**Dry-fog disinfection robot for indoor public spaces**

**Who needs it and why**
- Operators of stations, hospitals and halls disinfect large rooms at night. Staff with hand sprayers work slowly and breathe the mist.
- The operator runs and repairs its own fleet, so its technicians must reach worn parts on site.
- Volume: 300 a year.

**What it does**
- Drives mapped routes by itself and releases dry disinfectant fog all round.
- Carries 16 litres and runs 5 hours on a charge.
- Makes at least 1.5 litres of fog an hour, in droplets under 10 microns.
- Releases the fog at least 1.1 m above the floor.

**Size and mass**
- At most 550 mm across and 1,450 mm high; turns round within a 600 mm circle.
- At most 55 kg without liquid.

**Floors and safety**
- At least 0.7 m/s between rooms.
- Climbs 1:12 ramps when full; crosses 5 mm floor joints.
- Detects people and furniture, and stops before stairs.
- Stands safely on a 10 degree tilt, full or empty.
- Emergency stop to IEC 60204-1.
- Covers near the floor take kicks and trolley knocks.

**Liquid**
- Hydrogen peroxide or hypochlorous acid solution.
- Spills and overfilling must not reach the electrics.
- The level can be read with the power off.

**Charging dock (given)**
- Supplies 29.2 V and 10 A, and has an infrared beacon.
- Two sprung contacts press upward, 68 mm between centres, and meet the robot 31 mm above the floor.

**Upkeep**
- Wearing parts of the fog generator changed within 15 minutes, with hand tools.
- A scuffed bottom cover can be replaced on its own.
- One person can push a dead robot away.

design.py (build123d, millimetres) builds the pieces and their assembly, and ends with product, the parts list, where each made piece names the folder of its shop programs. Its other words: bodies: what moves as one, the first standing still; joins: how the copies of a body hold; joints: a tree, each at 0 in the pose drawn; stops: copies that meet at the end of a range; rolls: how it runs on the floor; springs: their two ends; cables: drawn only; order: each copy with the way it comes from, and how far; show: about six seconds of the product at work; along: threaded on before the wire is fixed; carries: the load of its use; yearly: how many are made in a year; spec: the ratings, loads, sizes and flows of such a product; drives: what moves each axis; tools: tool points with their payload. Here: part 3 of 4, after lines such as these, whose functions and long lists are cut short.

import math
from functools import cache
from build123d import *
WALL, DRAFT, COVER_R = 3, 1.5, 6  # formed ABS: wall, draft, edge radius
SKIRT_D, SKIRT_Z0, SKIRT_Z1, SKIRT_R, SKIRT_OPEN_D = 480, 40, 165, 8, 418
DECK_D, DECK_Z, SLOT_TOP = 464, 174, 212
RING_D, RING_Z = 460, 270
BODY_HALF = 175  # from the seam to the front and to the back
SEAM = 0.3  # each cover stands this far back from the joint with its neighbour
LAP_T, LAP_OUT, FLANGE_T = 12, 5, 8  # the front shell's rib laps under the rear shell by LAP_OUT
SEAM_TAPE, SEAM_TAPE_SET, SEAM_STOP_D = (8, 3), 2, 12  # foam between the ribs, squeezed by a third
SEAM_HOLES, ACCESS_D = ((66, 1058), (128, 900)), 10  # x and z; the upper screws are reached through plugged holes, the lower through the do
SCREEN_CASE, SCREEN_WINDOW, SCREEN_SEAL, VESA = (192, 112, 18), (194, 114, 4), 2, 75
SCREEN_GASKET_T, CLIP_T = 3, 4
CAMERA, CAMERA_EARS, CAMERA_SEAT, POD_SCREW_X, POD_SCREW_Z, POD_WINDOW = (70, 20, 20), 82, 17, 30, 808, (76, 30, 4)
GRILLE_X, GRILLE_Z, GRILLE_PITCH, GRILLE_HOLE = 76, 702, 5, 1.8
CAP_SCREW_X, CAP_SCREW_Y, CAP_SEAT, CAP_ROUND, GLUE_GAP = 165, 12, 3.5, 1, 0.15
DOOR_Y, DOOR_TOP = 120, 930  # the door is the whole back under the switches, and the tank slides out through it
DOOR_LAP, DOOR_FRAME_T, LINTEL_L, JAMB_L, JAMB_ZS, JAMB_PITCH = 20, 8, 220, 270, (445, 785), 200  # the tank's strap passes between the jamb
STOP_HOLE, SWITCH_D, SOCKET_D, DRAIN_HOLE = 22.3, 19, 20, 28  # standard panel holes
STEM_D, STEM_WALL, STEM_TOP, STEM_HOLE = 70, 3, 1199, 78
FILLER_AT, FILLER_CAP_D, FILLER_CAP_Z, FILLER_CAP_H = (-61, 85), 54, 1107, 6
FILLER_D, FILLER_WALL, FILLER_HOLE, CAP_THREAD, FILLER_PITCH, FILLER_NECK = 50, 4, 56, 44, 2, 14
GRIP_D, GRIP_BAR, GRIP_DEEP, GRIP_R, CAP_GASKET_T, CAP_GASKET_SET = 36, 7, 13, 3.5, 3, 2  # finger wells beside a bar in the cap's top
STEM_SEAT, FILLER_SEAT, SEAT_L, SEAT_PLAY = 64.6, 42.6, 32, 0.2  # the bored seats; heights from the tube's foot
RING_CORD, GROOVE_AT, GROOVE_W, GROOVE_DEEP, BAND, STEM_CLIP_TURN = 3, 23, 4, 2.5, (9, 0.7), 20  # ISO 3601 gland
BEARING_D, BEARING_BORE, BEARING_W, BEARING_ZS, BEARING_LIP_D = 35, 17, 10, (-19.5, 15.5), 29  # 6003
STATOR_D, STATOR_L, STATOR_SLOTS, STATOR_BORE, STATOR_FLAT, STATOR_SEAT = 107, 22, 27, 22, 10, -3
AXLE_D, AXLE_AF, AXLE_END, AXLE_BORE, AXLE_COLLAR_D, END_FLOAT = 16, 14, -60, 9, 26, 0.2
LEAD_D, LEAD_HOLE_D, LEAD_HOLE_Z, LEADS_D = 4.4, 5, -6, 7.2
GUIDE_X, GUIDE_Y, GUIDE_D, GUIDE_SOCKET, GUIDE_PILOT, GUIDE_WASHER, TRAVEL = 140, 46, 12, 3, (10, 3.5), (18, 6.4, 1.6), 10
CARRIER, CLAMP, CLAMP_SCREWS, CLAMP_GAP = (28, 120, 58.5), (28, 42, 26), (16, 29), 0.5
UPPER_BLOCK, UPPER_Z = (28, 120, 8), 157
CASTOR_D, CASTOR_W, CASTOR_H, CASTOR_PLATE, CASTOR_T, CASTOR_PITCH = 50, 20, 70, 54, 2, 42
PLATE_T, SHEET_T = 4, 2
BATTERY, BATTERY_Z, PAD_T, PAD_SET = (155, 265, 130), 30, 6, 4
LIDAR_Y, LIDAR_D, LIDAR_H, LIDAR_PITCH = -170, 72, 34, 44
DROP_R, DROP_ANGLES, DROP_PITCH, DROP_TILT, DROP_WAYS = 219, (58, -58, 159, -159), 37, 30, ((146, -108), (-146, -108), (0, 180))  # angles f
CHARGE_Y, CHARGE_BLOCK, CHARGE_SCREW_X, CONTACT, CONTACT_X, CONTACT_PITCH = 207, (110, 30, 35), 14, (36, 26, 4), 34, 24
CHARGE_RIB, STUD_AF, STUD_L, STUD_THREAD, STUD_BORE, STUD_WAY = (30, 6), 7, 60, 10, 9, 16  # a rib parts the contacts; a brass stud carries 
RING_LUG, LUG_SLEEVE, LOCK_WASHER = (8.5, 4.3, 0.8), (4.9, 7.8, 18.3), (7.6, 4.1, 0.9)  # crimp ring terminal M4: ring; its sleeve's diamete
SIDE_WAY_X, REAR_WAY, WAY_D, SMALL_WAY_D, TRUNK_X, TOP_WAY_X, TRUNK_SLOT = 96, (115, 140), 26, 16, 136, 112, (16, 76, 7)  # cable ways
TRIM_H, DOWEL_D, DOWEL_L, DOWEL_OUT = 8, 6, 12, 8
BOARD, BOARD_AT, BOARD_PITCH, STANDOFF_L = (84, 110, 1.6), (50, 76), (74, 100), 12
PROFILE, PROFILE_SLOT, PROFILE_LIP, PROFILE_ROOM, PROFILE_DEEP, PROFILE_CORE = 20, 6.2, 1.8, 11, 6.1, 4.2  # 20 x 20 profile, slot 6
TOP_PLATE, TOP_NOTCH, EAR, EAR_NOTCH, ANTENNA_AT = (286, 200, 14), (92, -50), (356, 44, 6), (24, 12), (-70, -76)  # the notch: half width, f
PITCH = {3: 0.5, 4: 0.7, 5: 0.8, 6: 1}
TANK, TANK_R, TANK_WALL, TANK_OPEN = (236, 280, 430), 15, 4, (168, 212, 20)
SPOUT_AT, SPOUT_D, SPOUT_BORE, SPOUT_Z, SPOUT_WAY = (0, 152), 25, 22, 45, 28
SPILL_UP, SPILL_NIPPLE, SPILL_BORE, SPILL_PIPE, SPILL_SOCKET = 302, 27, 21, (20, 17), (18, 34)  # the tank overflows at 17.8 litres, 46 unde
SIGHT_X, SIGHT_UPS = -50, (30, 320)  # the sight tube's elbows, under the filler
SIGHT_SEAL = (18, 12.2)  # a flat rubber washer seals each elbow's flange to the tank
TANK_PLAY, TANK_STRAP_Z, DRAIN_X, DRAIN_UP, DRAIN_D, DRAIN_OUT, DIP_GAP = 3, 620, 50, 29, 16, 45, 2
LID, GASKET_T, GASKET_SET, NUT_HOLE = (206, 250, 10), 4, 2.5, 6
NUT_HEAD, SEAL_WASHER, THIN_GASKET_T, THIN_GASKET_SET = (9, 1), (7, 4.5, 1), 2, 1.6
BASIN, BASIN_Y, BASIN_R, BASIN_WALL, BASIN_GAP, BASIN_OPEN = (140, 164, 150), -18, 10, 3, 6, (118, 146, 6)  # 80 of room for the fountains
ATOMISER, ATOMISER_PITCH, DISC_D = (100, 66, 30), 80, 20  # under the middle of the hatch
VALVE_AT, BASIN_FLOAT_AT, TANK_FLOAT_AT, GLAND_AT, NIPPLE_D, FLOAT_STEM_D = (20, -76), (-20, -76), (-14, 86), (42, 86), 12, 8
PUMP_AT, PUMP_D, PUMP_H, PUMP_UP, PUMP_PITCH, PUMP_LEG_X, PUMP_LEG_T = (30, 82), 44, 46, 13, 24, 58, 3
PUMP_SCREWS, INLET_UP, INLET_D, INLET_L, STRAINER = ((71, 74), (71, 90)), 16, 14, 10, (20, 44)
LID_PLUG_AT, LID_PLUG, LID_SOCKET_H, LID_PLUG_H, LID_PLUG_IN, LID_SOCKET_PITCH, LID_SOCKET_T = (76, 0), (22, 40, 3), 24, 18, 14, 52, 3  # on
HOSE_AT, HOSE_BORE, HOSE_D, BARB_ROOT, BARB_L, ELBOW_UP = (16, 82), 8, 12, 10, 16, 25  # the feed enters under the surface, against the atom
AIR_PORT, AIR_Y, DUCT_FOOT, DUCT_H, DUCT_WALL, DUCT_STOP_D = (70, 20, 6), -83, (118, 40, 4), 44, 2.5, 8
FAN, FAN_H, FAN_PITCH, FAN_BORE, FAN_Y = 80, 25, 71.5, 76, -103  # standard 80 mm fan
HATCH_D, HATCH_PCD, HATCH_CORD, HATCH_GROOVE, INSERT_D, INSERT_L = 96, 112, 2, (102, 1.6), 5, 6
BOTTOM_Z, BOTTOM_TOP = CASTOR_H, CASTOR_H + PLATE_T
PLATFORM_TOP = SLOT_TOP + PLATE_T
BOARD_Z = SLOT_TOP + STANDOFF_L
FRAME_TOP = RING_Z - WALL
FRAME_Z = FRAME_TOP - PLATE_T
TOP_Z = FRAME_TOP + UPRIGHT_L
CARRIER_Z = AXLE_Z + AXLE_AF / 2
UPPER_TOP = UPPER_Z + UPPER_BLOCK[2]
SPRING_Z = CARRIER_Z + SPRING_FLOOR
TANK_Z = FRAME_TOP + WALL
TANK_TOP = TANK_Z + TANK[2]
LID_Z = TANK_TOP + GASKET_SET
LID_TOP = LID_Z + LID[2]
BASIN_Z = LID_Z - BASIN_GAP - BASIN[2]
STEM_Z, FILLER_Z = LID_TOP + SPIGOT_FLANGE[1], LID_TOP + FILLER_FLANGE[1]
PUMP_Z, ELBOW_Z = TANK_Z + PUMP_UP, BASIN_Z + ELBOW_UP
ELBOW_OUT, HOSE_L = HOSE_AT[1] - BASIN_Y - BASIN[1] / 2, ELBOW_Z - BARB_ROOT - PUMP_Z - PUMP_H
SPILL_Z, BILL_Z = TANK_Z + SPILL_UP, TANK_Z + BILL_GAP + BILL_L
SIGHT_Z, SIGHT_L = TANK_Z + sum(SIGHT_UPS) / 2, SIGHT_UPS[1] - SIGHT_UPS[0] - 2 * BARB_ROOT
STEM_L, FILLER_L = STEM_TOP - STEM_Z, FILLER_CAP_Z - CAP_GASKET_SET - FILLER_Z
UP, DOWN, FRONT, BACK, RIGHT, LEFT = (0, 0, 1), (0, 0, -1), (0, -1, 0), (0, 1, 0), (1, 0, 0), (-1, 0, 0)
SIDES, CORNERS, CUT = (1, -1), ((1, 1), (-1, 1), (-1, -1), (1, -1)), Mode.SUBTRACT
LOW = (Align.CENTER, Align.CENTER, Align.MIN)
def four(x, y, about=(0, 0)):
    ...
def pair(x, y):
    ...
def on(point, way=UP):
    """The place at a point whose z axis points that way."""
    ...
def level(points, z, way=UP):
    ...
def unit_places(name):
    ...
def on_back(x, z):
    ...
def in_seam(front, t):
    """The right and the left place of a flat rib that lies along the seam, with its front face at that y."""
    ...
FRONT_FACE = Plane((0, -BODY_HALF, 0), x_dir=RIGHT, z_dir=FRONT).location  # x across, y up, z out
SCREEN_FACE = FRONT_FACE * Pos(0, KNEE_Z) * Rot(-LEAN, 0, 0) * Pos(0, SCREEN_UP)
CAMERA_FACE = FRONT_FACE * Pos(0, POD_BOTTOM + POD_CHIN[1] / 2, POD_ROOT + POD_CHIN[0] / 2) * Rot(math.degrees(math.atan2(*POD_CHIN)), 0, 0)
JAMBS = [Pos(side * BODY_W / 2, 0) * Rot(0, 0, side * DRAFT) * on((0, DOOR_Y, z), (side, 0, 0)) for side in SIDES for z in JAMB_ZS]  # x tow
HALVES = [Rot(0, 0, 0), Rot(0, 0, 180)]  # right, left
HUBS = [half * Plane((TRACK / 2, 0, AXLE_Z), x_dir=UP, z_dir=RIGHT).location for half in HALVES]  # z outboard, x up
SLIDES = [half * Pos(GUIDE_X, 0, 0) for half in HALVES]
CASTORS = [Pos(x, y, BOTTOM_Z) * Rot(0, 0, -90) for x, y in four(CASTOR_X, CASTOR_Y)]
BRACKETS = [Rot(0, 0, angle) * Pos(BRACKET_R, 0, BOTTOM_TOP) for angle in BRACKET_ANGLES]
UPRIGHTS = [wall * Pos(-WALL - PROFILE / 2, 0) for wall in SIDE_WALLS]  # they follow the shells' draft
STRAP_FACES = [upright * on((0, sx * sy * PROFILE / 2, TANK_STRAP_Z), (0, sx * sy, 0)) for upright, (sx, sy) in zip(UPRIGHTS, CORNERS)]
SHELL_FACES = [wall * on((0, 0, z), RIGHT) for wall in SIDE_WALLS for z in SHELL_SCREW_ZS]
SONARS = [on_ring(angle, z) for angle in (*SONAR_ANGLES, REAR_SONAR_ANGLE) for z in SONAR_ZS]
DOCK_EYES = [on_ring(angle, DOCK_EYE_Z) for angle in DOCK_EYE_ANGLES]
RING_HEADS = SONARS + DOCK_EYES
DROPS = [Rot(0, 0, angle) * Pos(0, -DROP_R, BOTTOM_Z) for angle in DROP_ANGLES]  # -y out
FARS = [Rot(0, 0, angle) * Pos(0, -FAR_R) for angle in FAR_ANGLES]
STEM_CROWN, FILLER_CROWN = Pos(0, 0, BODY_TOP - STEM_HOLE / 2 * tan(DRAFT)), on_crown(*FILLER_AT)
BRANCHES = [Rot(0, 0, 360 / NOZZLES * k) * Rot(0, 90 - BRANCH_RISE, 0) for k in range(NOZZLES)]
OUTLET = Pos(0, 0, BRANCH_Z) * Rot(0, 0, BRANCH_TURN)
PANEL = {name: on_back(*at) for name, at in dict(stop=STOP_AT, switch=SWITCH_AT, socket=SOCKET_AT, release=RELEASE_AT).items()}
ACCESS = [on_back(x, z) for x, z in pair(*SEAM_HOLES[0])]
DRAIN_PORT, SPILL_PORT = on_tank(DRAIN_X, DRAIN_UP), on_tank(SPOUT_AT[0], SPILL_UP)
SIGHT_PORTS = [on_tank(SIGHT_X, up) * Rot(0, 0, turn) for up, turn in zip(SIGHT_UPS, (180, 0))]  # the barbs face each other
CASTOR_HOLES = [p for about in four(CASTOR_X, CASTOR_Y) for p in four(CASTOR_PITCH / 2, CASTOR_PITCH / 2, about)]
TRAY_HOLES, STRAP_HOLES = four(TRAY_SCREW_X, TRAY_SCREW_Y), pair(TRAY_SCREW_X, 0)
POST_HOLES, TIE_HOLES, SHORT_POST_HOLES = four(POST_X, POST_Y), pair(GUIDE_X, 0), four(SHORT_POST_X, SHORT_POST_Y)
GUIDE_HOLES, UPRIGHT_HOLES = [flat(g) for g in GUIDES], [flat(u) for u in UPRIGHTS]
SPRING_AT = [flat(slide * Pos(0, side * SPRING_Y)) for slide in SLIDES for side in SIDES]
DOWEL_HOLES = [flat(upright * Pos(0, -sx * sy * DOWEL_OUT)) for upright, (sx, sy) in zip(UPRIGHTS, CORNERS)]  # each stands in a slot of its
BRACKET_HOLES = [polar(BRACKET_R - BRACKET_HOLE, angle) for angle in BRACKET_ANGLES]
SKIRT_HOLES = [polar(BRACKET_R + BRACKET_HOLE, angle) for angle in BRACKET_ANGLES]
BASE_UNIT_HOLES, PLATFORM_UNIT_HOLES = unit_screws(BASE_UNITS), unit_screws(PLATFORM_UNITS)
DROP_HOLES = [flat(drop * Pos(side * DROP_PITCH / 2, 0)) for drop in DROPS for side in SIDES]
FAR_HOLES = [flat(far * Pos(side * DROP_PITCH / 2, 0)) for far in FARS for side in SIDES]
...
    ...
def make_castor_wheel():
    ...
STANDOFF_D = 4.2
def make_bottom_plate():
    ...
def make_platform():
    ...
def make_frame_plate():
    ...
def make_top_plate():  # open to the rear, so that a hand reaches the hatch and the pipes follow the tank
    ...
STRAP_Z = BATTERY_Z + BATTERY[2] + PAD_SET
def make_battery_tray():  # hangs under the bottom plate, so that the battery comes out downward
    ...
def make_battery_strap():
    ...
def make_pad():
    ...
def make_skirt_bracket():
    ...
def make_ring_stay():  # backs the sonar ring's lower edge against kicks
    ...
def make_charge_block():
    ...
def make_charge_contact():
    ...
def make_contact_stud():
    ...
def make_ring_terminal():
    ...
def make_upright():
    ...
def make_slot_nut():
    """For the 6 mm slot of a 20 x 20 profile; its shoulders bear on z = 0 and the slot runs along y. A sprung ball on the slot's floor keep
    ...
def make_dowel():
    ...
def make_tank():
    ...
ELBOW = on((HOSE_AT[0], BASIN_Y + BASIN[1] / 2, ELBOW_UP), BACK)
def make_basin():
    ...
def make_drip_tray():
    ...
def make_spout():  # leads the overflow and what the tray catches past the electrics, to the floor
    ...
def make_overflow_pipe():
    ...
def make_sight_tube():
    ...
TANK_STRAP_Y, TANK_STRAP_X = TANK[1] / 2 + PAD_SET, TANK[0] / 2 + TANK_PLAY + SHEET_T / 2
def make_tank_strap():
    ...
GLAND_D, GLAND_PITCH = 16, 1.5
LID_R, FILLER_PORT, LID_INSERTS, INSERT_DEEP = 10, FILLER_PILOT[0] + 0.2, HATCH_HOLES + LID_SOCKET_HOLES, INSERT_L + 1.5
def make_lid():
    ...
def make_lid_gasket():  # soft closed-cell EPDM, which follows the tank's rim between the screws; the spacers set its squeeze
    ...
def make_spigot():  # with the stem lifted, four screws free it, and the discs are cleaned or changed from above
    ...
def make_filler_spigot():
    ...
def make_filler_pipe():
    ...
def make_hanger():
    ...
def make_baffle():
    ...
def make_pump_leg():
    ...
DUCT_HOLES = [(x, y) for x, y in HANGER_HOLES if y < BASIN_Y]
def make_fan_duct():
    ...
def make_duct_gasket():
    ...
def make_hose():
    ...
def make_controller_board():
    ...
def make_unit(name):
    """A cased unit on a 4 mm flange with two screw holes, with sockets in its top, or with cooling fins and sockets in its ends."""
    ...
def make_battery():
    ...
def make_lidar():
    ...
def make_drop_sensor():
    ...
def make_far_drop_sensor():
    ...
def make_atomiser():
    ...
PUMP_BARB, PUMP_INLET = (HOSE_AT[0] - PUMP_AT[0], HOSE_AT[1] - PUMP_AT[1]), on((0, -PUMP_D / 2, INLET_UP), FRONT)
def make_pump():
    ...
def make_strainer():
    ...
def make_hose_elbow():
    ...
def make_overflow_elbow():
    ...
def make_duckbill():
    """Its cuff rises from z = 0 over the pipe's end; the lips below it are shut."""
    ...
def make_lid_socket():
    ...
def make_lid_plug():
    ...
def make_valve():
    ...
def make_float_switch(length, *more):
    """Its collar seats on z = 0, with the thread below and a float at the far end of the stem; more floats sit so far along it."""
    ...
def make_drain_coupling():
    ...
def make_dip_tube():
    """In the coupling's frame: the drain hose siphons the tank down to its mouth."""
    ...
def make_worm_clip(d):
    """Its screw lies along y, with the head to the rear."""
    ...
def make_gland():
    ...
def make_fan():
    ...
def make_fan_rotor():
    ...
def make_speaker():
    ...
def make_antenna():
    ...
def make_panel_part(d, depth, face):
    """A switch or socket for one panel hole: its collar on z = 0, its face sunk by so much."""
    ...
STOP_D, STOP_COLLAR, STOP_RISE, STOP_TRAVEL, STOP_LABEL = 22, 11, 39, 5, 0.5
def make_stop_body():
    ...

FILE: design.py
def make_stop_head():
    with BuildPart() as head:
        disc(40, STOP_RISE - 19, STOP_RISE)
        fillet(head.edges().group_by(Axis.Z)[-1], 9)
        disc(18.1, STOP_COLLAR - 1, STOP_RISE - 19)
    return head.part


def make_stop_contacts():
    with BuildPart() as contacts:
        slab((29.5, 29.5, 2), -19, -13)
        for x in (5, -5):
            slab((9.7, 38, 0), -47, -19, at=(x, 0))
    return contacts.part


def make_nut(thread, flats, height):
    with BuildPart() as nut:
        with BuildSketch():
            RegularPolygon(flats / 2, 6, major_radius=False)
            Circle(thread / 2, mode=CUT)
        extrude(amount=height)
    return nut.part


def make_rivet_nut():
    with BuildPart() as nut:
        disc(NUT_HOLE, -17, 0)
        disc(NUT_HEAD[0], 0, NUT_HEAD[1])
        disc(4, -15, 0, CUT)
        disc(4.7, -6, NUT_HEAD[1], CUT)
    return nut.part


def make_insert():
    with BuildPart() as insert:
        disc(INSERT_D, -INSERT_L, 0)
        disc(4, -INSERT_L, 0, CUT)
    return insert.part


def make_lock_nut(thread):
    flats, height, insert = {4: (7, 3.2, 5), 5: (8, 4.7, 6.2)}[thread]
    with BuildPart() as nut:
        add(make_nut(thread, flats, height))
        with Locations((0, 0, height)):
            Cone(0.47 * flats, 0.4 * flats, insert - height, align=LOW)
        disc(thread, 0, insert, CUT)
    return nut.part


def make_grommet(hole, length):
    with BuildPart() as grommet:
        disc(hole + 4, 0, 1.5)
        disc(hole + 0.6, -length, 0)
        disc(hole - 3.6, -length, 1.5, CUT)
    return grommet.part


def make_bung(hole, head, length):
    with BuildPart() as bung:
        disc(head, 0, 2)
        fillet(bung.edges().group_by(Axis.Z)[-1], 1)
        disc(hole + 0.6, -length, 0)
    return bung.part


def make_edge_trim():  # its upstand keeps liquid out of the slot
    with BuildPart() as trim:
        for grow, z0, z1, mode in ((2, 0, TRIM_H, Mode.ADD), (0.2, -PLATE_T, 0, Mode.ADD), (-1.2, -PLATE_T, TRIM_H, CUT)):
            slab((TRUNK_SLOT[0] + 2 * grow, TRUNK_SLOT[1] + 2 * grow, TRUNK_SLOT[2] + grow), z0, z1, mode)
    return trim.part


def make_o_ring(middle, cord):
    with BuildPart() as ring:
        Torus(middle / 2, cord / 2)
    return ring.part


HEADS = {  # diameter, height and key of each head
    "ISO7380": {3: (5.7, 1.65, 2), 4: (7.6, 2.2, 2.5), 5: (9.5, 2.75, 3), 6: (10.5, 3.3, 4)},
    "ISO4762": {4: (7, 4, 3), 5: (8.5, 5, 4)},
    "ISO10642": {4: (8.96, 2.48, 2.5), 5: (11.2, 3.1, 3)},
    "TAPPING": {2.9: (5.5, 2.4, 2), 3.5: (6.6, 2.9, 2.5)},
}


@cache
def make_screw(standard, d, length):
    across, high, key = HEADS[standard][d]
    r, top = across / 2, 0 if standard == "ISO10642" else high
    head = {"ISO4762": [(d / 2, 0), (r, 0), (r, 0.9 * high), (0.9 * r, high)], "ISO10642": [(d / 2, -high), (r, 0)]}.get(standard, [(d / 2, 0), (r, 0), (r, 0.2 * high), (0.85 * r, 0.65 * high), (0.5 * r, high)])
    tip = [(0.1 * d, -length), (d / 2, 0.8 * d - length)] if standard == "TAPPING" else [(0.39 * d, -length), (d / 2, 0.12 * d - length)]
    with BuildPart() as screw:
        revolve(section([(0, -length), *tip, *head, (0, top)]), Axis.Z)
        with BuildSketch(Plane.XY.offset(top)):
            RegularPolygon(key / 2, 6, major_radius=False)
        extrude(amount=-0.6 * high, mode=CUT)
    return screw.part


def each(frames, points, z, way=UP):
    return [frame * place for frame in frames for place in level(points, z, way)]


CONTACT_Z = BOTTOM_Z - CHARGE_BLOCK[2]

STUD_TOP, SEAM_POINTS = CONTACT_Z + STUD_L, [p for x, z in SEAM_HOLES for p in pair(x, z)]
DUCT_Z = LID_TOP + THIN_GASKET_SET
HANGER_SEALS = level(HANGER_HOLES[:2], LID_TOP) + level(DUCT_HOLES, DUCT_Z + DUCT_FOOT[2])
BAFFLE_SEALS, ON_SEAL = level(BAFFLE_HOLES + list(PUMP_SCREWS), LID_TOP), Pos(0, 0, SEAL_WASHER[2])
SCREWS = {  # standard, thread, length, and the place of each head
    "Castor screw": ("ISO7380", 5, 14, level(CASTOR_HOLES, BOTTOM_Z - CASTOR_T, DOWN)),
    "Tray screw": ("ISO7380", 4, 6, level(TRAY_HOLES, BOTTOM_Z - SHEET_T, DOWN)),
    "Battery strap screw": ("ISO7380", 4, 6, level(STRAP_HOLES, BOTTOM_TOP + SHEET_T)),
    "Bracket screw": ("ISO7380", 4, 8, level(BRACKET_HOLES, BOTTOM_Z, DOWN)),
    "Skirt screw": ("ISO7380", 4, 8, level(SKIRT_HOLES, SKIRT_Z1)),
    "Post foot screw": ("ISO7380", 6, 16, level(POST_HOLES, BOTTOM_Z, DOWN) + level(GUIDE_HOLES, BOTTOM_Z - GUIDE_WASHER[2], DOWN)),
    "Upper block screw": ("ISO7380", 6, 16, level(GUIDE_HOLES, UPPER_TOP)),
    "Platform screw": ("ISO7380", 6, 16, level(POST_HOLES + TIE_HOLES, PLATFORM_TOP)),
    "Short post screw": ("ISO7380", 6, 16, level(SHORT_POST_HOLES, SLOT_TOP, DOWN)),
    "Frame screw": ("ISO7380", 6, 16, level(SHORT_POST_HOLES, FRAME_TOP)),
    "Upright screw": ("ISO7380", 5, 16, level(UPRIGHT_HOLES, FRAME_Z, DOWN)),
    "Top plate screw": ("ISO7380", 5, 16, level(UPRIGHT_HOLES, TOP_Z + PLATE_T)),
    "Clamp screw": ("ISO4762", 5, 35, each(SLIDES, CLAMP_HOLES, CARRIER_Z - CLAMP_GAP - CLAMP[2], DOWN)),
    "Hub cover screw": ("ISO7380", 4, 12, each(HUBS, COVER_HOLES, COVER_Z, DOWN)),
    "Hall board screw": ("ISO7380", 3, 6, each(HUBS, HALL_HOLES, HALL_Z, DOWN)),
    "Base unit screw": ("ISO7380", 4, 8, level(BASE_UNIT_HOLES, BOTTOM_TOP + PLATE_T)),
    "Platform unit screw": ("ISO7380", 4, 8, level(PLATFORM_UNIT_HOLES, PLATFORM_TOP + PLATE_T)),
    "Drop sensor screw": ("ISO7380", 3, 6, level(DROP_HOLES, BOTTOM_Z - 2, DOWN)),
    "Far sensor screw": ("ISO7380", 3, 6, level(FAR_HOLES, PLATFORM_TOP + 2)),
    "Charge block screw": ("ISO7380", 4, 16, level(CHARGE_HOLES, BOTTOM_TOP)),
    "Contact screw": ("ISO10642", 4, 16, each([Pos(0, CHARGE_Y)], CONTACT_HOLES, CONTACT_Z - CONTACT[2], DOWN)),
    "Stud screw": ("ISO10642", 4, 12, level(STUD_HOLES, CONTACT_Z - CONTACT[2], DOWN)),
    "Terminal screw": ("ISO7380", 4, 8, level(STUD_HOLES, STUD_TOP + RING_LUG[2] + LOCK_WASHER[2])),
    "Deck screw": ("ISO7380", 4, 8, level(DECK_HOLES, SLOT_TOP - WALL, DOWN)),
    "Lidar screw": ("ISO7380", 3, 8, level(LIDAR_HOLES, PLATFORM_TOP)),
    "Stay screw": ("ISO10642", 5, 16, level(STAY_HOLES, SLOT_TOP, DOWN)),
    "Board screw": ("ISO7380", 3, 6, level(BOARD_HOLES, BOARD_Z + BOARD[2])),
    "Ring screw": ("ISO4762", 4, 8, level(RING_HOLES, RING_Z)),
    "Tank strap screw": ("ISO7380", 5, 8, [face * Pos(0, 0, SHEET_T + 1) for face in STRAP_FACES]),
    "Shell screw": ("ISO7380", 5, 8, SHELL_FACES),
    "Cap screw": ("ISO4762", 4, 8, level(CAP_HOLES, TOP_Z + PLATE_T + CAP_SEAT)),
    "Lid screw": ("ISO7380", 4, 25, level(LID_HOLES, LID_TOP)),
    "Hatch screw": ("ISO7380", 4, 12, level(HATCH_HOLES, STEM_Z)),
    "Lid socket screw": ("ISO7380", 4, 8, level(LID_SOCKET_HOLES, LID_TOP + LID_SOCKET_T)),
    "Hanger screw": ("ISO7380", 4, 25, [place * ON_SEAL for place in HANGER_SEALS]),
    "Basin screw": ("ISO7380", 4, 12, level(HANGER_HOLES, BASIN_Z, DOWN)),
    "Atomiser screw": ("ISO7380", 4, 8, level(ATOMISER_HOLES, BASIN_Z, DOWN)),
    "Baffle screw": ("ISO7380", 4, 20, [place * ON_SEAL for place in BAFFLE_SEALS]),
    "Pump screw": ("ISO7380", 4, 8, level(PUMP_HOLES, PUMP_Z - PUMP_LEG_T, DOWN)),
    "Fan screw": ("TAPPING", 3.5, 32, level(FAN_HOLES, DUCT_Z + DUCT_H + FAN_H)),
    "Screen screw": ("ISO7380", 4, 10, each([SCREEN_FACE], four(VESA / 2, VESA / 2), -SCREEN_CASE[2] - CLIP_T, DOWN)),
    "Pod screw": ("TAPPING", 2.9, 9.5, each([FRONT_FACE], pair(POD_SCREW_X, POD_SCREW_Z), -WALL, DOWN)),
    "Camera screw": ("TAPPING", 2.9, 9.5, each([FRONT_FACE], CAMERA_HOLES, CAMERA_SEAT - 2, DOWN)),
    "Seam screw": ("ISO7380", 4, 16, [on((x, FLANGE_Y + FLANGE_T, z), BACK) for x, z in SEAM_POINTS]),
    "Door screw": ("ISO7380", 4, 10, each(JAMBS, JAMB_HOLES, 0)),
}
WET_SCREWS = ("Lid screw", "Hatch screw", "Lid socket screw", "Hanger screw", "Basin screw", "Atomiser screw", "Baffle screw", "Pump screw")  # stainless A4


def screws(name):
    return [place * make_screw(*SCREWS[name][:3]) for place in SCREWS[name][3]]


def copies(places, piece):
    return [place * piece for place in places]


VALVE, BASIN_FLOAT, TANK_FLOAT = Pos(*VALVE_AT, BASIN_Z), Pos(*BASIN_FLOAT_AT, BASIN_Z + BASIN_WALL), on((*TANK_FLOAT_AT, LID_Z), DOWN)
STOP, FAN_PLACE = PANEL["stop"] * Pos(0, 0, STOP_LABEL), Pos(0, FAN_Y, DUCT_Z + DUCT_H)
DRAIN, SPILL, *SIGHTS = (Pos(0, 0, TANK_Z) * port for port in (DRAIN_PORT, SPILL_PORT, *SIGHT_PORTS))
IN_TANK, SIGHT_FOOT = on((0, 0, -TANK_WALL), DOWN), Pos(SIGHT_X, TANK[1] / 2 + THIN_GASKET_SET + ELBOW_OUT, SIGHT_Z - SIGHT_L / 2)
INSERTS = level(LID_INSERTS, LID_TOP) + [on((x, LAP_OUT, z), BACK) for x, z in SEAM_POINTS] + each(JAMBS, JAMB_HOLES, -WALL)
LEAD_SLEEVES = [hub * on((way[0] * AXLE_BORE / 2, 0, LEAD_HOLE_Z), way) for hub in HUBS for way in (RIGHT, LEFT)]
STEM_FOOT, FILLER_FOOT = Pos(0, 0, STEM_Z), Pos(*FILLER_AT, FILLER_Z)
HOSE_Z, BASIN_FLOAT_L, TANK_FLOAT_L, FULL_FLOAT = PUMP_Z + PUMP_H, 64, 400, 170  # the upper float rises at 16 litres

if __name__ == "__main__":
    assembly = Compound(children=[
        Pos(0, 0, BOTTOM_Z) * make_bottom_plate(),  # Bottom plate-1
        Location() * make_battery_tray(),  # Battery tray-1
        Pos(0, 0, BATTERY_Z) * make_battery(),  # Battery-1
        Location() * make_battery_strap(),  # Battery strap-1
        *copies([on((0, 0, STRAP_Z), DOWN)] + [half * on((0, TANK_STRAP_Y, TANK_STRAP_Z), FRONT) for half in HALVES], make_pad()),  # Pad
        *copies(CASTORS, make_castor_plate()),  # Castor plate
        *copies(CASTORS, make_castor_fork()),  # Castor fork
        *copies(CASTORS, make_castor_wheel()),  # Castor wheel
        *copies(level(CASTOR_HOLES, BOTTOM_TOP), make_lock_nut(5)),  # Castor nut
        *copies(level(POST_HOLES, BOTTOM_TOP), make_long_post()),  # Long post
        *copies(level(TIE_HOLES, UPPER_TOP) + level(SHORT_POST_HOLES, PLATFORM_TOP), make_short_post()),  # Short post
        *copies(BRACKETS, make_skirt_bracket()),  # Skirt bracket
        *copies(level(GUIDE_HOLES, BOTTOM_TOP), make_guide()),  # Guide
        *copies(level(GUIDE_HOLES, BOTTOM_Z, DOWN), make_tube(*GUIDE_WASHER)),  # Guide washer
        *copies(level(GUIDE_HOLES, BOTTOM_TOP), make_rebound_washer()),  # Rebound washer
        *copies(level(SPRING_AT, SPRING_Z), make_spring()),  # Spring
        *copies(each(SLIDES, [(0, 0)], UPPER_Z), make_upper_block()),  # Upper block
        *copies(level(TIE_HOLES, UPPER_Z), make_buffer()),  # Buffer
        *copies(each(SLIDES, [(0, 0)], CARRIER_Z), make_carrier()),  # Carrier
        *copies(level(GUIDE_HOLES, CARRIER_Z + BUSH_LIP), make_ball_bush()),  # Ball bush
        *copies(each(SLIDES, [(0, 0)], CARRIER_Z - CLAMP_GAP), make_axle_clamp()),  # Axle clamp
        *copies(HUBS, make_axle()),  # Axle
        *copies(HUBS, make_axle_grommet()),  # Axle grommet
        *copies(LEAD_SLEEVES, make_tube(LEAD_HOLE_D + 0.3, LEAD_D, 10)),  # Lead sleeve
        *copies(HUBS, make_stator()),  # Stator
        *copies(HUBS, make_hall_board()),  # Hall board
        *copies([hub * place for hub in HUBS for place in HALLS], make_hall_sensor()),  # Hall sensor
        *copies([hub * Pos(0, 0, z) for z in BEARING_ZS for hub in HUBS], make_bearing_ring(BEARING_BORE, 22.8)),  # Bearing inner ring
        *copies([hub * Pos(0, 0, z) for z in BEARING_ZS for hub in HUBS], make_bearing_ring(23.3, BEARING_D)),  # Bearing outer ring
        *copies(HUBS, make_hub_shell()),  # Hub shell
        *copies(HUBS, make_magnet_ring()),  # Magnet ring
        *copies(HUBS, make_hub_cover()),  # Hub cover
        *copies(HUBS, make_encoder_ring()),  # Encoder ring
        *copies(HUBS, make_tyre()),  # Tyre
        *copies(unit_places("Step up converter"), make_unit("Step up converter")),  # Step up converter
        *copies(unit_places("Step down converter"), make_unit("Step down converter")),  # Step down converter
        *copies(unit_places("Contactor"), make_unit("Contactor")),  # Contactor
        *copies(unit_places("Fuse holder"), make_unit("Fuse holder")),  # Fuse holder
        *copies(unit_places("Charge diode"), make_unit("Charge diode")),  # Charge diode
        *copies(unit_places("Atomiser relay"), make_unit("Atomiser relay")),  # Atomiser relay
        *copies(DROPS, make_drop_sensor()),  # Drop sensor
        Pos(0, CHARGE_Y, BOTTOM_Z) * make_charge_block(),  # Charge block-1
        *copies(level(STUD_HOLES, CONTACT_Z, DOWN), make_charge_contact()),  # Charge contact
        *copies(level(STUD_HOLES, CONTACT_Z), make_contact_stud()),  # Contact stud
        *copies(level(STUD_HOLES, STUD_TOP), make_ring_terminal()),  # Ring terminal
        *copies(level(STUD_HOLES, STUD_TOP + RING_LUG[2]), make_tube(*LOCK_WASHER)),  # Lock washer
        *copies(HALVES, make_skirt()),  # Skirt
        Location() * make_deck(),  # Deck-1
        Pos(0, 0, SLOT_TOP) * make_platform(),  # Platform-1
        Pos(0, LIDAR_Y, SLOT_TOP) * make_lidar(),  # Lidar-1
        *copies(each(FARS, [(0, 0)], PLATFORM_TOP), make_far_drop_sensor()),  # Far drop sensor
        *copies(level(STAY_HOLES, PLATFORM_TOP), make_ring_stay()),  # Ring stay
        *copies(level(WAY_HOLES, PLATFORM_TOP), make_grommet(WAY_D, PLATE_T + WALL)),  # Grommet
        *copies(level(DROP_WAYS, BOTTOM_TOP) + [Pos(0, LIDAR_Y, PLATFORM_TOP)], make_grommet(SMALL_WAY_D, PLATE_T - 0.5)),  # Small grommet
        *copies(level(pair(TRUNK_X, 0), FRAME_TOP) + level(pair(TOP_WAY_X, 0), TOP_Z + PLATE_T), make_edge_trim()),  # Edge trim
        *copies(unit_places("Motor driver"), make_unit("Motor driver")),  # Motor driver
        *copies(unit_places("Computer"), make_unit("Computer")),  # Computer
        *copies(unit_places("Brake relay"), make_unit("Brake relay")),  # Brake relay
        *copies(unit_places("Sonar module"), make_unit("Sonar module")),  # Sonar module
        *copies(level(BOARD_HOLES, SLOT_TOP), make_tube(STANDOFF_D, 3, STANDOFF_L)),  # Standoff
        Pos(*BOARD_AT, BOARD_Z) * make_controller_board(),  # Controller board-1
        Pos(0, 0, FRAME_Z) * make_frame_plate(),  # Frame plate-1
        *copies(level(DOWEL_HOLES, FRAME_Z), make_dowel()),  # Dowel
        Location() * make_sonar_ring(),  # Sonar ring-1
        Location() * make_rear_ring(),  # Rear ring-1
        *copies(RING_HEADS, make_sonar_collar()),  # Sonar collar
        *copies(SONARS, make_sonar()),  # Sonar
        *copies(DOCK_EYES, make_sonar()),  # Dock receiver
        *copies(each(UPRIGHTS, [(0, 0)], FRAME_TOP), make_upright()),  # Upright
        *copies([face * Pos(0, 0, -WALL - PROFILE_LIP) for face in SHELL_FACES] + [face * Pos(0, 0, -PROFILE_LIP) for face in STRAP_FACES], make_slot_nut()),  # Slot nut
        Pos(0, 0, TOP_Z) * make_top_plate(),  # Top plate-1
        Pos(*ANTENNA_AT, TOP_Z + PLATE_T) * make_antenna(),  # Antenna-1
        Pos(0, 0, FRAME_TOP) * make_drip_tray(),  # Drip tray-1
        Pos(*SPOUT_AT, SPOUT_Z) * make_spout(),  # Spout-1
        on((*SPOUT_AT, FRAME_Z), DOWN) * make_grommet(SPOUT_WAY, PLATE_T - 0.5),  # Spout grommet-1
        Pos(0, 0, TANK_Z) * make_tank(),  # Tank-1
        *copies(level(LID_HOLES, TANK_TOP), make_rivet_nut()),  # Rivet nut
        *copies(level(LID_HOLES, TANK_TOP + NUT_HEAD[1]), make_tube(NUT_HEAD[0], 4.3, GASKET_SET - NUT_HEAD[1])),  # Lid spacer
        DRAIN * make_drain_coupling(),  # Drain coupling-1
        DRAIN * IN_TANK * make_nut(DRAIN_D, 20, 5),  # Drain nut-1
        DRAIN * make_dip_tube(),  # Dip tube-1
        SPILL * make_overflow_elbow(),  # Overflow elbow-1
        SPILL * IN_TANK * make_nut(SPILL_NIPPLE, 36, 6),  # Overflow nut-1
        Pos(*SPOUT_AT, BILL_Z) * make_overflow_pipe(),  # Overflow pipe-1
        Pos(*SPOUT_AT, BILL_Z) * make_duckbill(),  # Duckbill valve-1
        SIGHT_FOOT * make_sight_tube(),  # Sight tube-1
        *copies(HALVES, make_tank_strap()),  # Tank strap
        *copies([face * Pos(0, 0, SHEET_T) for face in STRAP_FACES], make_tube(10, 5.3, 1)),  # Washer
        Pos(0, 0, TANK_TOP) * make_lid_gasket(),  # Lid gasket-1
        Pos(0, 0, LID_Z) * make_lid(),  # Lid-1
        Pos(0, 0, LID_TOP) * make_spigot(),  # Spigot-1
        *copies(INSERTS, make_insert()),  # Insert
        Pos(*LID_PLUG_AT, LID_TOP) * make_lid_socket(),  # Lid socket-1
        Pos(*LID_PLUG_AT, LID_TOP + LID_SOCKET_H) * make_lid_plug(),  # Lid plug-1
        Pos(0, 0, LID_TOP - HATCH_GROOVE[1] / 2) * make_o_ring(HATCH_D + HATCH_CORD, HATCH_CORD),  # Hatch ring-1
        Pos(*FILLER_AT, LID_TOP) * make_filler_spigot(),  # Filler spigot-1
        *copies(level(HANGER_HOLES, BASIN_Z + BASIN_WALL), make_hanger()),  # Hanger
        Pos(0, 0, BASIN_Z) * make_basin(),  # Basin-1
        Pos(0, 0, BASIN_Z + BASIN_WALL) * make_atomiser(),  # Atomiser-1
        VALVE * make_valve(),  # Drain valve-1
        *copies([Pos(0, 0, BASIN_Z) * ELBOW, *each(SIGHTS, [(0, 0)], THIN_GASKET_SET)], make_hose_elbow()),  # Hose elbow
        *copies(SIGHTS, make_tube(*SIGHT_SEAL, THIN_GASKET_T)),  # Elbow seal
        *copies([VALVE * Pos(0, 0, BASIN_WALL), Pos(0, 0, BASIN_Z) * ELBOW * on((0, 0, -BASIN_WALL), DOWN), *(sight * IN_TANK for sight in SIGHTS)], make_nut(NIPPLE_D, 16, 5)),  # Nipple nut
        BASIN_FLOAT * make_float_switch(BASIN_FLOAT_L),  # Basin float switch-1
        TANK_FLOAT * make_float_switch(TANK_FLOAT_L, FULL_FLOAT),  # Tank float switch-1
        *copies([BASIN_FLOAT * on((0, 0, -BASIN_WALL), DOWN), TANK_FLOAT * on((0, 0, -LID[2]), DOWN)], make_nut(FLOAT_STEM_D, 13, 5)),  # Float nut
        Pos(0, 0, LID_Z) * make_baffle(),  # Baffle-1
        Pos(0, 0, LID_Z) * make_pump_leg(),  # Pump leg-1
        *copies(HANGER_SEALS + BAFFLE_SEALS, make_tube(*SEAL_WASHER)),  # Sealing washer
        *copies(level(BAFFLE_HOLES, LID_Z - SHEET_T, DOWN) + level(PUMP_SCREWS, LID_Z - PUMP_LEG_T, DOWN), make_lock_nut(4)),  # Baffle nut
        Pos(*PUMP_AT, PUMP_Z) * make_pump(),  # Pump-1
        Pos(*PUMP_AT, PUMP_Z) * PUMP_INLET * Pos(0, 0, 2) * make_strainer(),  # Strainer-1
        Pos(*HOSE_AT, HOSE_Z) * make_hose(),  # Hose-1
        *copies([foot * Pos(0, 0, z) for foot, length in ((Pos(*HOSE_AT, HOSE_Z), HOSE_L), (SIGHT_FOOT, SIGHT_L)) for z in (5, length - 11)], make_tube(HOSE_D + 1.4, HOSE_D - 0.3, 6)),  # Hose clip
        Pos(*GLAND_AT, LID_TOP) * make_gland(),  # Cable gland-1
        Pos(0, 0, LID_TOP) * make_duct_gasket(),  # Duct gasket-1
        Pos(0, 0, DUCT_Z) * make_fan_duct(),  # Fan duct-1
        FAN_PLACE * make_fan(),  # Fan frame-1
        FAN_PLACE * make_fan_rotor(),  # Fan rotor-1
        FILLER_FOOT * make_filler_pipe(),  # Filler pipe-1
        FILLER_FOOT * Pos(0, 0, GROOVE_AT) * make_o_ring(FILLER_SEAT - GROOVE_DEEP, RING_CORD),  # Filler ring-1
        FILLER_FOOT * make_worm_clip(FILLER_D),  # Filler clip-1
        FILLER_CROWN * make_crown_grommet(FILLER_HOLE, FILLER_D),  # Filler grommet-1
        Pos(*FILLER_AT, FILLER_CAP_Z) * make_filler_cap(),  # Filler cap-1
        Pos(*FILLER_AT, FILLER_CAP_Z - CAP_GASKET_T) * make_cap_gasket(),  # Cap gasket-1
        STEM_FOOT * Pos(0, 0, GROOVE_AT) * make_o_ring(STEM_SEAT - GROOVE_DEEP, RING_CORD),  # O ring-1
        STEM_FOOT * make_stem(),  # Stem-1
        STEM_FOOT * Rot(0, 0, STEM_CLIP_TURN) * make_worm_clip(STEM_D),  # Stem clip-1
        STEM_CROWN * make_crown_grommet(STEM_HOLE, STEM_D),  # Stem grommet-1
        OUTLET * make_branch_hub(),  # Branch hub-1
        *copies([OUTLET * branch for branch in BRANCHES], make_nozzle()),  # Nozzle
        Location() * make_front_shell(),  # Front shell-1
        SCREEN_FACE * make_screen_gasket(),  # Screen gasket-1
        SCREEN_FACE * make_screen(),  # Touchscreen-1
        SCREEN_FACE * make_screen_clip(),  # Screen clip-1
        Location() * make_pod(),  # Camera pod-1
        CAMERA_FACE * make_camera(),  # Depth camera-1
        *copies(each([FRONT_FACE], pair(GRILLE_X, GRILLE_Z), -WALL), make_speaker()),  # Speaker
        Location() * make_rear_shell(),  # Rear shell-1
        *copies(in_seam(LAP_OUT - LAP_T, LAP_T), make_seam_lap()),  # Seam lap

        *copies(in_seam(FLANGE_Y, FLANGE_T), make_seam_flange()),  # Seam flange
        *copies(in_seam(FLANGE_Y - SEAM_TAPE[1], SEAM_TAPE[1]), make_seam_tape()),  # Seam tape
        *copies([on((x, LAP_OUT, z), BACK) for x, z in SEAM_POINTS], make_tube(SEAM_STOP_D, 4.3, SEAM_TAPE_SET)),  # Seam stop
        *copies(ACCESS, make_bung(ACCESS_D, ACCESS_D + 3, 2 * WALL)),  # Hole plug
        on_back(0, DOOR_TOP) * Pos(0, 0, -WALL - DOOR_FRAME_T) * make_door_frame(),  # Door frame-1
        *copies(each(JAMBS, [(0, 0)], -WALL - DOOR_FRAME_T), make_door_jamb()),  # Door jamb
        Location() * make_door(),  # Service door-1
        on((SIGHT_X, BODY_HALF - WALL, SIGHT_Z), FRONT) * make_level_window(),  # Level window-1
        PANEL["stop"] * make_tube(60, STOP_HOLE, STOP_LABEL),  # Stop disc-1
        STOP * make_stop_body(),  # Stop button body-1
        STOP * make_stop_head(),  # Stop button head-1
        STOP * make_stop_contacts(),  # Stop button contacts-1
        PANEL["stop"] * on((0, 0, -WALL), DOWN) * make_nut(STOP_D, 27, 6),  # Stop button nut-1
        PANEL["switch"] * make_panel_part(SWITCH_D, 32, 0.5),  # Power switch-1
        PANEL["switch"] * on((0, 0, -WALL), DOWN) * make_nut(SWITCH_D, 22, 3),  # Power switch nut-1
        PANEL["socket"] * make_panel_part(SOCKET_D, 20, 10),  # Charge socket-1
        PANEL["socket"] * on((0, 0, -WALL), DOWN) * make_nut(SOCKET_D, 23, 3),  # Charge socket nut-1
        PANEL["socket"] * Pos(0, 0, 2.5) * make_bung(SOCKET_D - 4, SOCKET_D + 6, 6),  # Socket cap-1
        PANEL["release"] * make_panel_part(STOP_D, 13, 0.5),  # Release button body-1
        PANEL["release"] * make_stop_contacts(),  # Release button contacts-1
        PANEL["release"] * on((0, 0, -WALL), DOWN) * make_nut(STOP_D, 27, 6),  # Release button nut-1
        *copies(HALVES, make_column()),  # Column
        *copies(each(HALVES, [(0, 0)], RING_Z + SEAM), make_column_foot()),  # Column foot
        *copies(HALVES, make_column_cap()),  # Column cap
        *screws("Castor screw"),  # Castor screw
        *screws("Tray screw"),  # Tray screw
        *screws("Battery strap screw"),  # Battery strap screw
        *screws("Bracket screw"),  # Bracket screw
        *screws("Skirt screw"),  # Skirt screw
        *screws("Post foot screw"),  # Post foot screw
        *screws("Upper block screw"),  # Upper block screw
        *screws("Platform screw"),  # Platform screw
        *screws("Short post screw"),  # Short post screw
        *screws("Frame screw"),  # Frame screw
        *screws("Upright screw"),  # Upright screw
        *screws("Top plate screw"),  # Top plate screw
        *screws("Clamp screw"),  # Clamp screw
        *screws("Hub cover screw"),  # Hub cover screw
        *screws("Hall board screw"),  # Hall board screw
        *screws("Base unit screw"),  # Base unit screw
        *screws("Platform unit screw"),  # Platform unit screw
        *screws("Drop sensor screw"),  # Drop sensor screw
        *screws("Far sensor screw"),  # Far sensor screw
        *screws("Charge block screw"),  # Charge block screw
        *screws("Contact screw"),  # Contact screw
        *screws("Stud screw"),  # Stud screw
        *screws("Terminal screw"),  # Terminal screw
        *screws("Deck screw"),  # Deck screw
        *screws("Lidar screw"),  # Lidar screw
        *screws("Stay screw"),  # Stay screw
        *screws("Board screw"),  # Board screw
        *screws("Ring screw"),  # Ring screw
        *screws("Tank strap screw"),  # Tank strap screw
        *screws("Shell screw"),  # Shell screw
        *screws("Cap screw"),  # Cap screw
        *screws("Lid screw"),  # Lid screw
        *screws("Hatch screw"),  # Hatch screw
        *screws("Lid socket screw"),  # Lid socket screw
        *screws("Hanger screw"),  # Hanger screw
        *screws("Basin screw"),  # Basin screw
        *screws("Atomiser screw"),  # Atomiser screw
        *screws("Baffle screw"),  # Baffle screw
        *screws("Pump screw"),  # Pump screw
        *screws("Fan screw"),  # Fan screw
        *screws("Screen screw"),  # Screen screw
        *screws("Pod screw"),  # Pod screw
        *screws("Camera screw"),  # Camera screw
        *screws("Seam screw"),  # Seam screw
        *screws("Door screw"),  # Door screw
    ])


# ---- The product
def made(name, material, finish, **more):
    return {name: {"folder": name.lower().replace(" ", "_"), "material": material, "finish": finish, **more}}


def bought(name, what, finish, grams=None, material=None, **more):
    return {name: {"bought": what, "finish": finish, **({"grams": grams} if grams else {}), **({"material": material} if material else {}), **more}}


def thread(d, z0, z1, points=((0, 0),), male=False, pitch=None):
    return [{"male": male, "d": d, "pitch": pitch or PITCH[d], "from": [x, y, z0], "to": [x, y, z1]} for x, y in points]


def c(name, *numbers):
    """Copies by number; all of them for a screw."""
    return [f"{name}-{k}" for k in numbers or range(1, len(SCREWS[name][3]) + 1 if name in SCREWS else 2)]


def n(count, first=1):
    return range(first, first + count)


def part_of_half(name, k, count):
    return c(name, *n(count, (k - 1) * count + 1))


def point(place, *offset):
    return [round(v, 3) for v in (place * Pos(*offset) if offset else place).position]


def way_of(place, sign=1):
    return [round(sign * v, 4) for v in place.z_axis.direction]


def put(names, way=UP, travel=60, **more):
    return {"put": names, "from": list(way), "travel": travel, **more}


def group(name, steps, way=UP, travel=100):
    return [{"group": name, "steps": steps}, put(["@" + name], way, travel)]


WHITE, DARK, BLACK, ALUMINIUM, STEEL, STAINLESS = "#f1eee8 plastic", "#4a4846 plastic", "#1d1e20 plastic", "aluminium 6061-T6", "mild steel S235", "stainless steel 316"
HUB_MOTOR = "frameless outer-rotor hub motor 120 x 22, 27 slots, 30 magnets, 24 V 100 W, 4.7 N m"
CASTOR = "short-trail swivel castor, top plate 54 x 54, 50 x 20 rubber, 40 kg"
STOP_BUTTON = "mushroom emergency stop switch for a 22 mm hole, latching, 2 NC"
RELEASE_BUTTON = "industrial push button 22 mm, momentary, flush, 4 NC, 10 A"
LID_CONNECTOR = "sealed 12-pole connector with latch, flanged socket and cable plug, IP67, 13 A a pole"
MIST_FAN = "axial fan 80 x 25 with brushless motor, 24 V 5 W, IP68"
WHEEL_BEARING = "sealed deep groove ball bearing 6003-2RS, 17 x 35 x 10"
PIECES = [
    made("Bottom plate", STEEL, "black paint"), made("Battery tray", STEEL, "zinc steel"), made("Battery strap", STEEL, "zinc steel"), made("Pad", "foam", "black foam"),
    made("Long post", ALUMINIUM, "black anodised aluminium"), made("Short post", ALUMINIUM, "black anodised aluminium"), made("Skirt bracket", "aluminium 5052-H32", "aluminium"),
    made("Guide", "hardened shaft steel", "steel"), made("Rebound washer", "rubber NBR", "black rubber"), made("Spring", "spring steel", "steel"),
    made("Upper block", ALUMINIUM, "aluminium"), made("Carrier", ALUMINIUM, "aluminium"), made("Axle clamp", ALUMINIUM, "aluminium"),
    made("Axle", "steel C45", "blackened steel"), made("Hub shell", ALUMINIUM, "aluminium"), made("Hub cover", ALUMINIUM, "aluminium"), made("Tyre", "rubber NR", "black rubber"),
    made("Charge block", "acetal (POM)", BLACK), made("Charge contact", "copper", "nickel"),
    made("Skirt", "ABS", WHITE), made("Deck", "ABS", BLACK), made("Sonar ring", "ABS", DARK), made("Rear ring", "ABS", DARK), made("Ring stay", "acetal (POM)", BLACK),
    made("Platform", "aluminium 5052-H32", "black anodised aluminium"), made("Frame plate", "aluminium 5052-H32", "aluminium"), made("Top plate", "aluminium 5052-H32", "aluminium"),
    made("Cap gasket", "foam", "black foam"), made("Spout", "PP", "grey plastic"), made("Filler spigot", "HDPE", "#dfe3dc plastic"),
    made("Controller board", "FR4", "green"), made("Upright", "aluminium 6063-T6", "aluminium"),
    made("Drip tray", "PP", "grey plastic"), made("Tank", "HDPE", "#dfe3dc plastic"), made("Tank strap", STEEL, "zinc steel"), made("Lid gasket", "foam", "black foam"),
    made("Lid", "HDPE", "#dfe3dc plastic"), made("Spigot", "HDPE", "#dfe3dc plastic"), made("Hanger", "PP", "grey plastic"), made("Basin", "HDPE", "#dfe3dc plastic"),
    made("Baffle", STAINLESS, "stainless steel"), made("Pump leg", STAINLESS, "stainless steel"), made("Hose", "silicone", "clear", tube=HOSE_D),
    made("Overflow pipe", "PVC", "grey plastic"), made("Sight tube", "silicone", "clear", tube=HOSE_D), made("Level window", "acrylic", "clear"),
    made("Duct gasket", "silicone", "#b5523c rubber"), made("Fan duct", "PA12", "grey plastic"),
    made("Filler pipe", "PP", BLACK, threads=thread(CAP_THREAD, FILLER_L, FILLER_L - FILLER_NECK - 4, pitch=FILLER_PITCH)),
    made("Filler cap", "PP", DARK, threads=thread(CAP_THREAD, -FILLER_NECK, -2 * FILLER_PITCH, male=True, pitch=FILLER_PITCH)),
    made("Stem", "PVC", WHITE), made("Branch hub", "PA12", "#f1eee8 paint"), made("Nozzle", "PVC", WHITE),
    made("Front shell", "ABS", WHITE), made("Rear shell", "ABS", WHITE), made("Service door", "ABS", WHITE), made("Door frame", "ABS", WHITE),
    made("Door jamb", "ABS", WHITE), made("Seam lap", "ABS", WHITE), made("Seam flange", "ABS", WHITE),
    made("Screen gasket", "foam", "black foam"), made("Screen clip", "aluminium 5052-H32", "aluminium"), made("Camera pod", "ABS", WHITE),
    made("Column", "ABS", WHITE), made("Column foot", "ABS", WHITE), made("Column cap", "ABS", "#3b3a39 plastic"),
    bought("Battery", "lithium iron phosphate battery pack 25.6 V 40 Ah with protection board and thermistor", "#27508c plastic", 9000),
    bought("Castor plate", CASTOR, "zinc steel", 68, "zinc steel"), bought("Castor fork", CASTOR, "zinc steel", 80, "zinc steel"), bought("Castor wheel", CASTOR, "grey rubber", 33, "rubber"),
    bought("Buffer", "rubber buffer 20 x 30 with stud M6 x 18", "black rubber", 17, "rubber", threads=thread(6, 0, BUFFER_STUD, male=True)),
    bought("Ball bush", "linear ball bush 12 x 21 x 57, long, 657 N", "ground steel", 80, "bearing steel"), bought("Guide washer", "large or penny washer ISO7093 M6, 18 x 1.6", "zinc steel", 2.8, "mild steel"),
    bought("Stator", HUB_MOTOR, "copper", 980, "electrical steel", threads=thread(3, HALL_TOP, STATOR_SEAT + 4, HALL_HOLES)), bought("Magnet ring", HUB_MOTOR, "steel", 380, "steel"),
    bought("Hall sensor", "latching Hall sensor 5 V, flat TO-92", "black plastic", 0.1),
    bought("Hall board", "Hall terminal and magnetic encoder board 5 V, 4096 counts", "green plastic", 8), bought("Encoder ring", "multipole encoder ring magnet 46 x 54 x 5", "black plastic", 12, "ferrite"),
    bought("Axle grommet", "rubber cable grommet for a 9 mm bore", "black rubber", 0.5, "rubber"), bought("Lead sleeve", "rubber grommet sleeve for a 5 mm hole, 10 long", "black rubber", 0.1, "rubber"),
    bought("Bearing inner ring", WHEEL_BEARING, "steel", 13, "bearing steel"), bought("Bearing outer ring", WHEEL_BEARING, "steel", 26, "bearing steel"),
    bought("Step up converter", "DC-DC step-up converter 24 V to 34 V 4 A, potted", "aluminium", 240), bought("Step down converter", "DC-DC step-down converter 24 V to 12 V 6 A, potted", "aluminium", 220),
    bought("Contactor", "two-pole DC contactor 50 A, coil 24 V 3.5 W", "black plastic", 170), bought("Fuse holder", "fuse block with negative bus: 30 A drive, 7.5 A atomiser, 15 A charge and 5 A logic fuses", "black plastic", 70),
    bought("Brake relay", "motor short-circuit brake relay, three changeover contacts 20 A, coil 24 V 1 W, flanged", "black plastic", 55),
    bought("Atomiser relay", "two-pole DC relay 20 A, coil 24 V 1 W, flanged", "black plastic", 50),
    bought("Sonar module", "four-channel ultrasonic ranging controller with transmit drivers and echo amplifiers, 40 kHz, 12 V 1 W, CAN", "black plastic", 45),
    bought("Charge diode", "ideal diode module 45 V 15 A, flanged", "black plastic", 35), bought("Castor nut", "ISO7040 M5", "zinc steel"), bought("Dowel", "ISO2338 6x12", "steel"),
    bought("Contact stud", "hexagon standoff M4 x 60, female-female, 7 across flats, brass", "brass", 20, "brass", threads=thread(4, 0, STUD_THREAD) + thread(4, STUD_L, STUD_L - STUD_THREAD)),
    bought("Ring terminal", "insulated crimp lug with a 4.3 mm eye, for 2.5 mm2, 27 A", "tin", 0.8, "copper, tinned"), bought("Lock washer", "spring lock washer M4, DIN 127 B, 4.1 x 7.6 x 0.9", "zinc steel", 0.2, "spring steel"),
    bought("Spout grommet", "rubber grommet for a 28 mm hole, 4 mm panel", "black rubber", 2, "rubber"), bought("Hole plug", "silicone blanking plug for a 10 mm hole", "#f1eee8 rubber", 0.8, "silicone"),
    bought("Seam stop", "washer 4.3 x 12 x 2, PVC", "grey plastic", 0.3, "PVC"), bought("Socket cap", "rubber dust cap for a GX20 socket", "black rubber", 2.5, "rubber"),
    bought("Grommet", "rubber grommet for a 26 mm hole, 7 mm panel", "black rubber", 2, "rubber"), bought("Small grommet", "rubber grommet for a 16 mm hole, 4 mm panel", "black rubber", 0.7, "rubber"),
    bought("Edge trim", "rubber edge trim with 8 mm upstand for 4 mm plate, 170 long", "black rubber", 6, "rubber"), bought("Seam tape", "self-adhesive closed-cell EPDM foam tape 8 x 3, 330 long", "#d8d5cf foam", 1, "foam"),
    bought("Stem grommet", "silicone pipe grommet for a 70 mm pipe in a 78 mm hole", "#f1eee8 rubber", 8, "silicone"), bought("Filler grommet", "silicone pipe grommet for a 50 mm pipe in a 56 mm hole", "#f1eee8 rubber", 5, "silicone"),
    bought("Drop sensor", "infrared distance sensor 5 V", "black plastic", 5), bought("Far drop sensor", "time-of-flight distance sensor 5 V, 2 m, 100 Hz, analogue output", "black plastic", 6),
    bought("Lidar", "time-of-flight lidar 20 m, 12 V 3 W", "black plastic", 180, threads=thread(3, 0, -6, four(LIDAR_PITCH / 2, LIDAR_PITCH / 2))),
    bought("Motor driver", "two-channel hub servo motor driver 24 V, 15 A rated, 30 A peak, CAN, two stop inputs", "black anodised aluminium", 430),
    bought("Computer", "fanless navigation computer 12 V 20 W with inertial unit, RS-232, CAN and wireless", "aluminium", 520), bought("Standoff", "STANDOFF M3x12", "zinc steel"),
    bought("Sonar collar", "rubber collar for a 12 mm sonar head", "#9a9894 rubber", 1, "rubber"), bought("Sonar", "ultrasonic transducer 12 mm, 40 kHz", "#3a3938 plastic", 4),
    bought("Dock receiver", "infrared dock beacon receiver 12 mm, 38 kHz, 5 V", "black plastic", 3),
    bought("Slot nut", "T-slot nut with sprung ball for 20 x 20 profile, slot 6, M5, steel", "zinc steel", 3.5, "mild steel", threads=thread(5, 1, -3.2)), bought("Washer", "ISO7089 M5", "zinc steel"),
    bought("Antenna", "dual-band antenna with M6 stud", "black plastic", 20, threads=thread(6, 0, -6, male=True)),
    bought("Rivet nut", "closed-end rivet nut M4, flat sealing head, grip 2.5 to 4.5, stainless A4", "stainless steel", 2.4, STAINLESS, threads=thread(4, -6, -15)),
    bought("Lid spacer", "spacer 4.3 x 9 x 1.5, stainless A4", "stainless steel", 0.6, STAINLESS), bought("Baffle nut", "ISO10511 M4", "stainless steel", material=STAINLESS),
    bought("Sealing washer", "bonded sealing washer M4, 4.5 x 7 x 1, stainless A4 with FKM lip", "stainless steel", 0.2, STAINLESS),
    bought("Drain coupling", "self-sealing bulkhead hose coupling M16, 6 mm, with FKM seals and inner barb", "grey plastic", 11, "PP", threads=thread(DRAIN_D, 0, -12, male=True, pitch=1.5)),
    bought("Drain nut", "lock nut M16 x 1.5, polypropylene", "grey plastic", 1, "PP", threads=thread(DRAIN_D, 0, 5, pitch=1.5)),
    bought("Dip tube", "push-on elbow with dip tube for a 10 mm barb, polypropylene", "grey plastic", 3, "PP"), bought("Insert", "INSERT M4x6", "stainless steel", material=STAINLESS),
    bought("Overflow elbow", "bulkhead elbow M27 with FKM seal and solvent socket for 20 mm pipe", "grey plastic", 22, "PVC", threads=thread(SPILL_NIPPLE, 0, -14, male=True, pitch=2)),
    bought("Overflow nut", "lock nut M27 x 2, PVC", "grey plastic", 4.5, "PVC", threads=thread(SPILL_NIPPLE, 0, 6, pitch=2)),
    bought("Duckbill valve", "slip-on duckbill check valve for 20 mm pipe, opens at 5 mbar", "#b5523c rubber", 4, "silicone"),
    bought("Strainer", "push-on inlet strainer for a 14 mm spigot, 0.5 mm mesh, polypropylene", "white plastic", 6, "PP"),
    bought("Lid socket", LID_CONNECTOR, "grey plastic", 24, "PBT"), bought("Lid plug", LID_CONNECTOR, "grey plastic", 22, "PBT"),
    bought("Atomiser", "ultrasonic atomiser module, six 20 mm discs 1.7 MHz, 34 V 3 A, 2 L/h, potted", "stainless steel", 720, STAINLESS, threads=thread(4, 0, 8, pair(ATOMISER_PITCH / 2, 0))),
    bought("Drain valve", "solenoid valve 24 V 4 W, 6 mm, IP68, M12 nipple with FKM seal", "white plastic", 75, "PP", threads=thread(NIPPLE_D, 0, 9, male=True, pitch=1)),
    bought("Hose elbow", "bulkhead hose elbow M12 for 8 mm hose", "white plastic", 5, "PP", threads=thread(NIPPLE_D, 0, -12, male=True, pitch=1)),
    bought("Elbow seal", "flat rubber washer for M12, 12 x 18 x 2, FKM, 60 Shore A", "black rubber", 0.5, "rubber FKM"),
    bought("Nipple nut", "lock nut M12 x 1, polypropylene", "white plastic", 0.6, "PP", threads=thread(NIPPLE_D, 0, 5, pitch=1)),
    bought("Basin float switch", "float switch M8, 64 long, with FKM seal", "white plastic", 12, "PP", threads=thread(FLOAT_STEM_D, 0, -18, male=True, pitch=1.25)),
    bought("Tank float switch", "two-level float switch M8, 400 long, with FKM seal", "white plastic", 35, "PP", threads=thread(FLOAT_STEM_D, 0, -18, male=True, pitch=1.25)),
    bought("Float nut", "lock nut M8, polypropylene", "white plastic", 0.4, "PP", threads=thread(FLOAT_STEM_D, 0, 5, pitch=1.25)),
    bought("Pump", "submersible brushless pump 24 V 8 W, 3 m head, 8 mm barb", "black plastic", 130, "PP", threads=thread(4, 0, 8, pair(PUMP_PITCH / 2, 0))),
    bought("Hose clip", "ear hose clip 12 mm, stainless A4", "stainless steel", 1.5, STAINLESS),
    bought("Cable gland", "cable gland M16 x 1.5 with multi-hole insert and sealing washer", "grey plastic", 7, "PP", threads=thread(GLAND_D, 0, -8, male=True, pitch=GLAND_PITCH)),
    bought("Fan frame", MIST_FAN, "black plastic", 65, "PBT"), bought("Fan rotor", MIST_FAN, "black plastic", 25, "PBT"),
    *(bought(name, f"ORING {size}", "black rubber", material="rubber FKM") for name, size in (("O ring", "59x3"), ("Filler ring", "37x3"), ("Hatch ring", "96x2"))),
    bought("Stem clip", "worm drive hose clip 60 to 80 x 9, stainless A4", "stainless steel", 20, STAINLESS), bought("Filler clip", "worm drive hose clip 40 to 60 x 9, stainless A4", "stainless steel", 17, STAINLESS),
    bought("Touchscreen", "touchscreen module with cover glass 208 x 128, 12 V 6 W, VESA 75", "#34353b plastic", 520, threads=thread(4, -SCREEN_CASE[2], 8 - SCREEN_CASE[2], four(VESA / 2, VESA / 2))),
    bought("Depth camera", "stereo depth camera, USB 5 V 2 W", "black plastic", 60), bought("Speaker", "speaker 40 mm, 8 ohm 1 W", "black plastic", 12),
    bought("Stop disc", "yellow legend disc 60 mm for a 22 mm button", "yellow plastic", 1.5, "PVC"),
    bought("Stop button body", STOP_BUTTON, "black plastic", 14, "pa6", threads=thread(STOP_D, -13, -0.5, male=True, pitch=1.5)), bought("Stop button head", STOP_BUTTON, "red plastic", 14, "pa6"),
    bought("Stop button contacts", STOP_BUTTON, "grey plastic", 28, "pa6"), bought("Stop button nut", STOP_BUTTON, "grey plastic", 4, "pa6", threads=thread(STOP_D, 0, 6, pitch=1.5)),
    bought("Release button body", RELEASE_BUTTON, "blue plastic", 12, "pa6", threads=thread(STOP_D, -13, -0.5, male=True, pitch=1.5)),
    bought("Release button contacts", RELEASE_BUTTON, "grey plastic", 40, "pa6"), bought("Release button nut", RELEASE_BUTTON, "grey plastic", 4, "pa6", threads=thread(STOP_D, 0, 6, pitch=1.5)),
    bought("Power switch", "latching push button switch 19 mm, 24 V 5 A", "stainless steel", 22, threads=thread(SWITCH_D, 0, -14, male=True, pitch=1)),
    bought("Power switch nut", "panel nut M19 x 1", "nickel", 3, "brass", threads=thread(SWITCH_D, 0, 3, pitch=1)),
    bought("Charge socket", "circular panel socket GX20, 4 poles, 10 A", "nickel", 20, threads=thread(SOCKET_D, 0, -12, male=True, pitch=1)),
    bought("Charge socket nut", "panel nut M20 x 1", "nickel", 3, "brass", threads=thread(SOCKET_D, 0, 3, pitch=1)),
    *(bought(name, f"{standard} {'' if standard == 'TAPPING' else 'M'}{d}x{length}", "stainless steel" if name in WET_SCREWS else "blackened steel" if name == "Short post screw" else "zinc steel",
             material=STAINLESS if name in WET_SCREWS else None) for name, (standard, d, length, _) in SCREWS.items()),
]
PIECES = {name: entry for piece in PIECES for name, entry in piece.items()}

DRIVE_SIDES = ((1, "right", RIGHT, LEFT), (2, "left", LEFT, RIGHT))  # copy number, name, outboard, inboard
CASTOR_NAMES = ("rear right", "rear left", "front left", "front right")
BODIES, JOINTS, JOINS, STOPS, SPRINGS, DRIVES = {"chassis": ["Bottom plate-1"]}, [], [], [], [], []
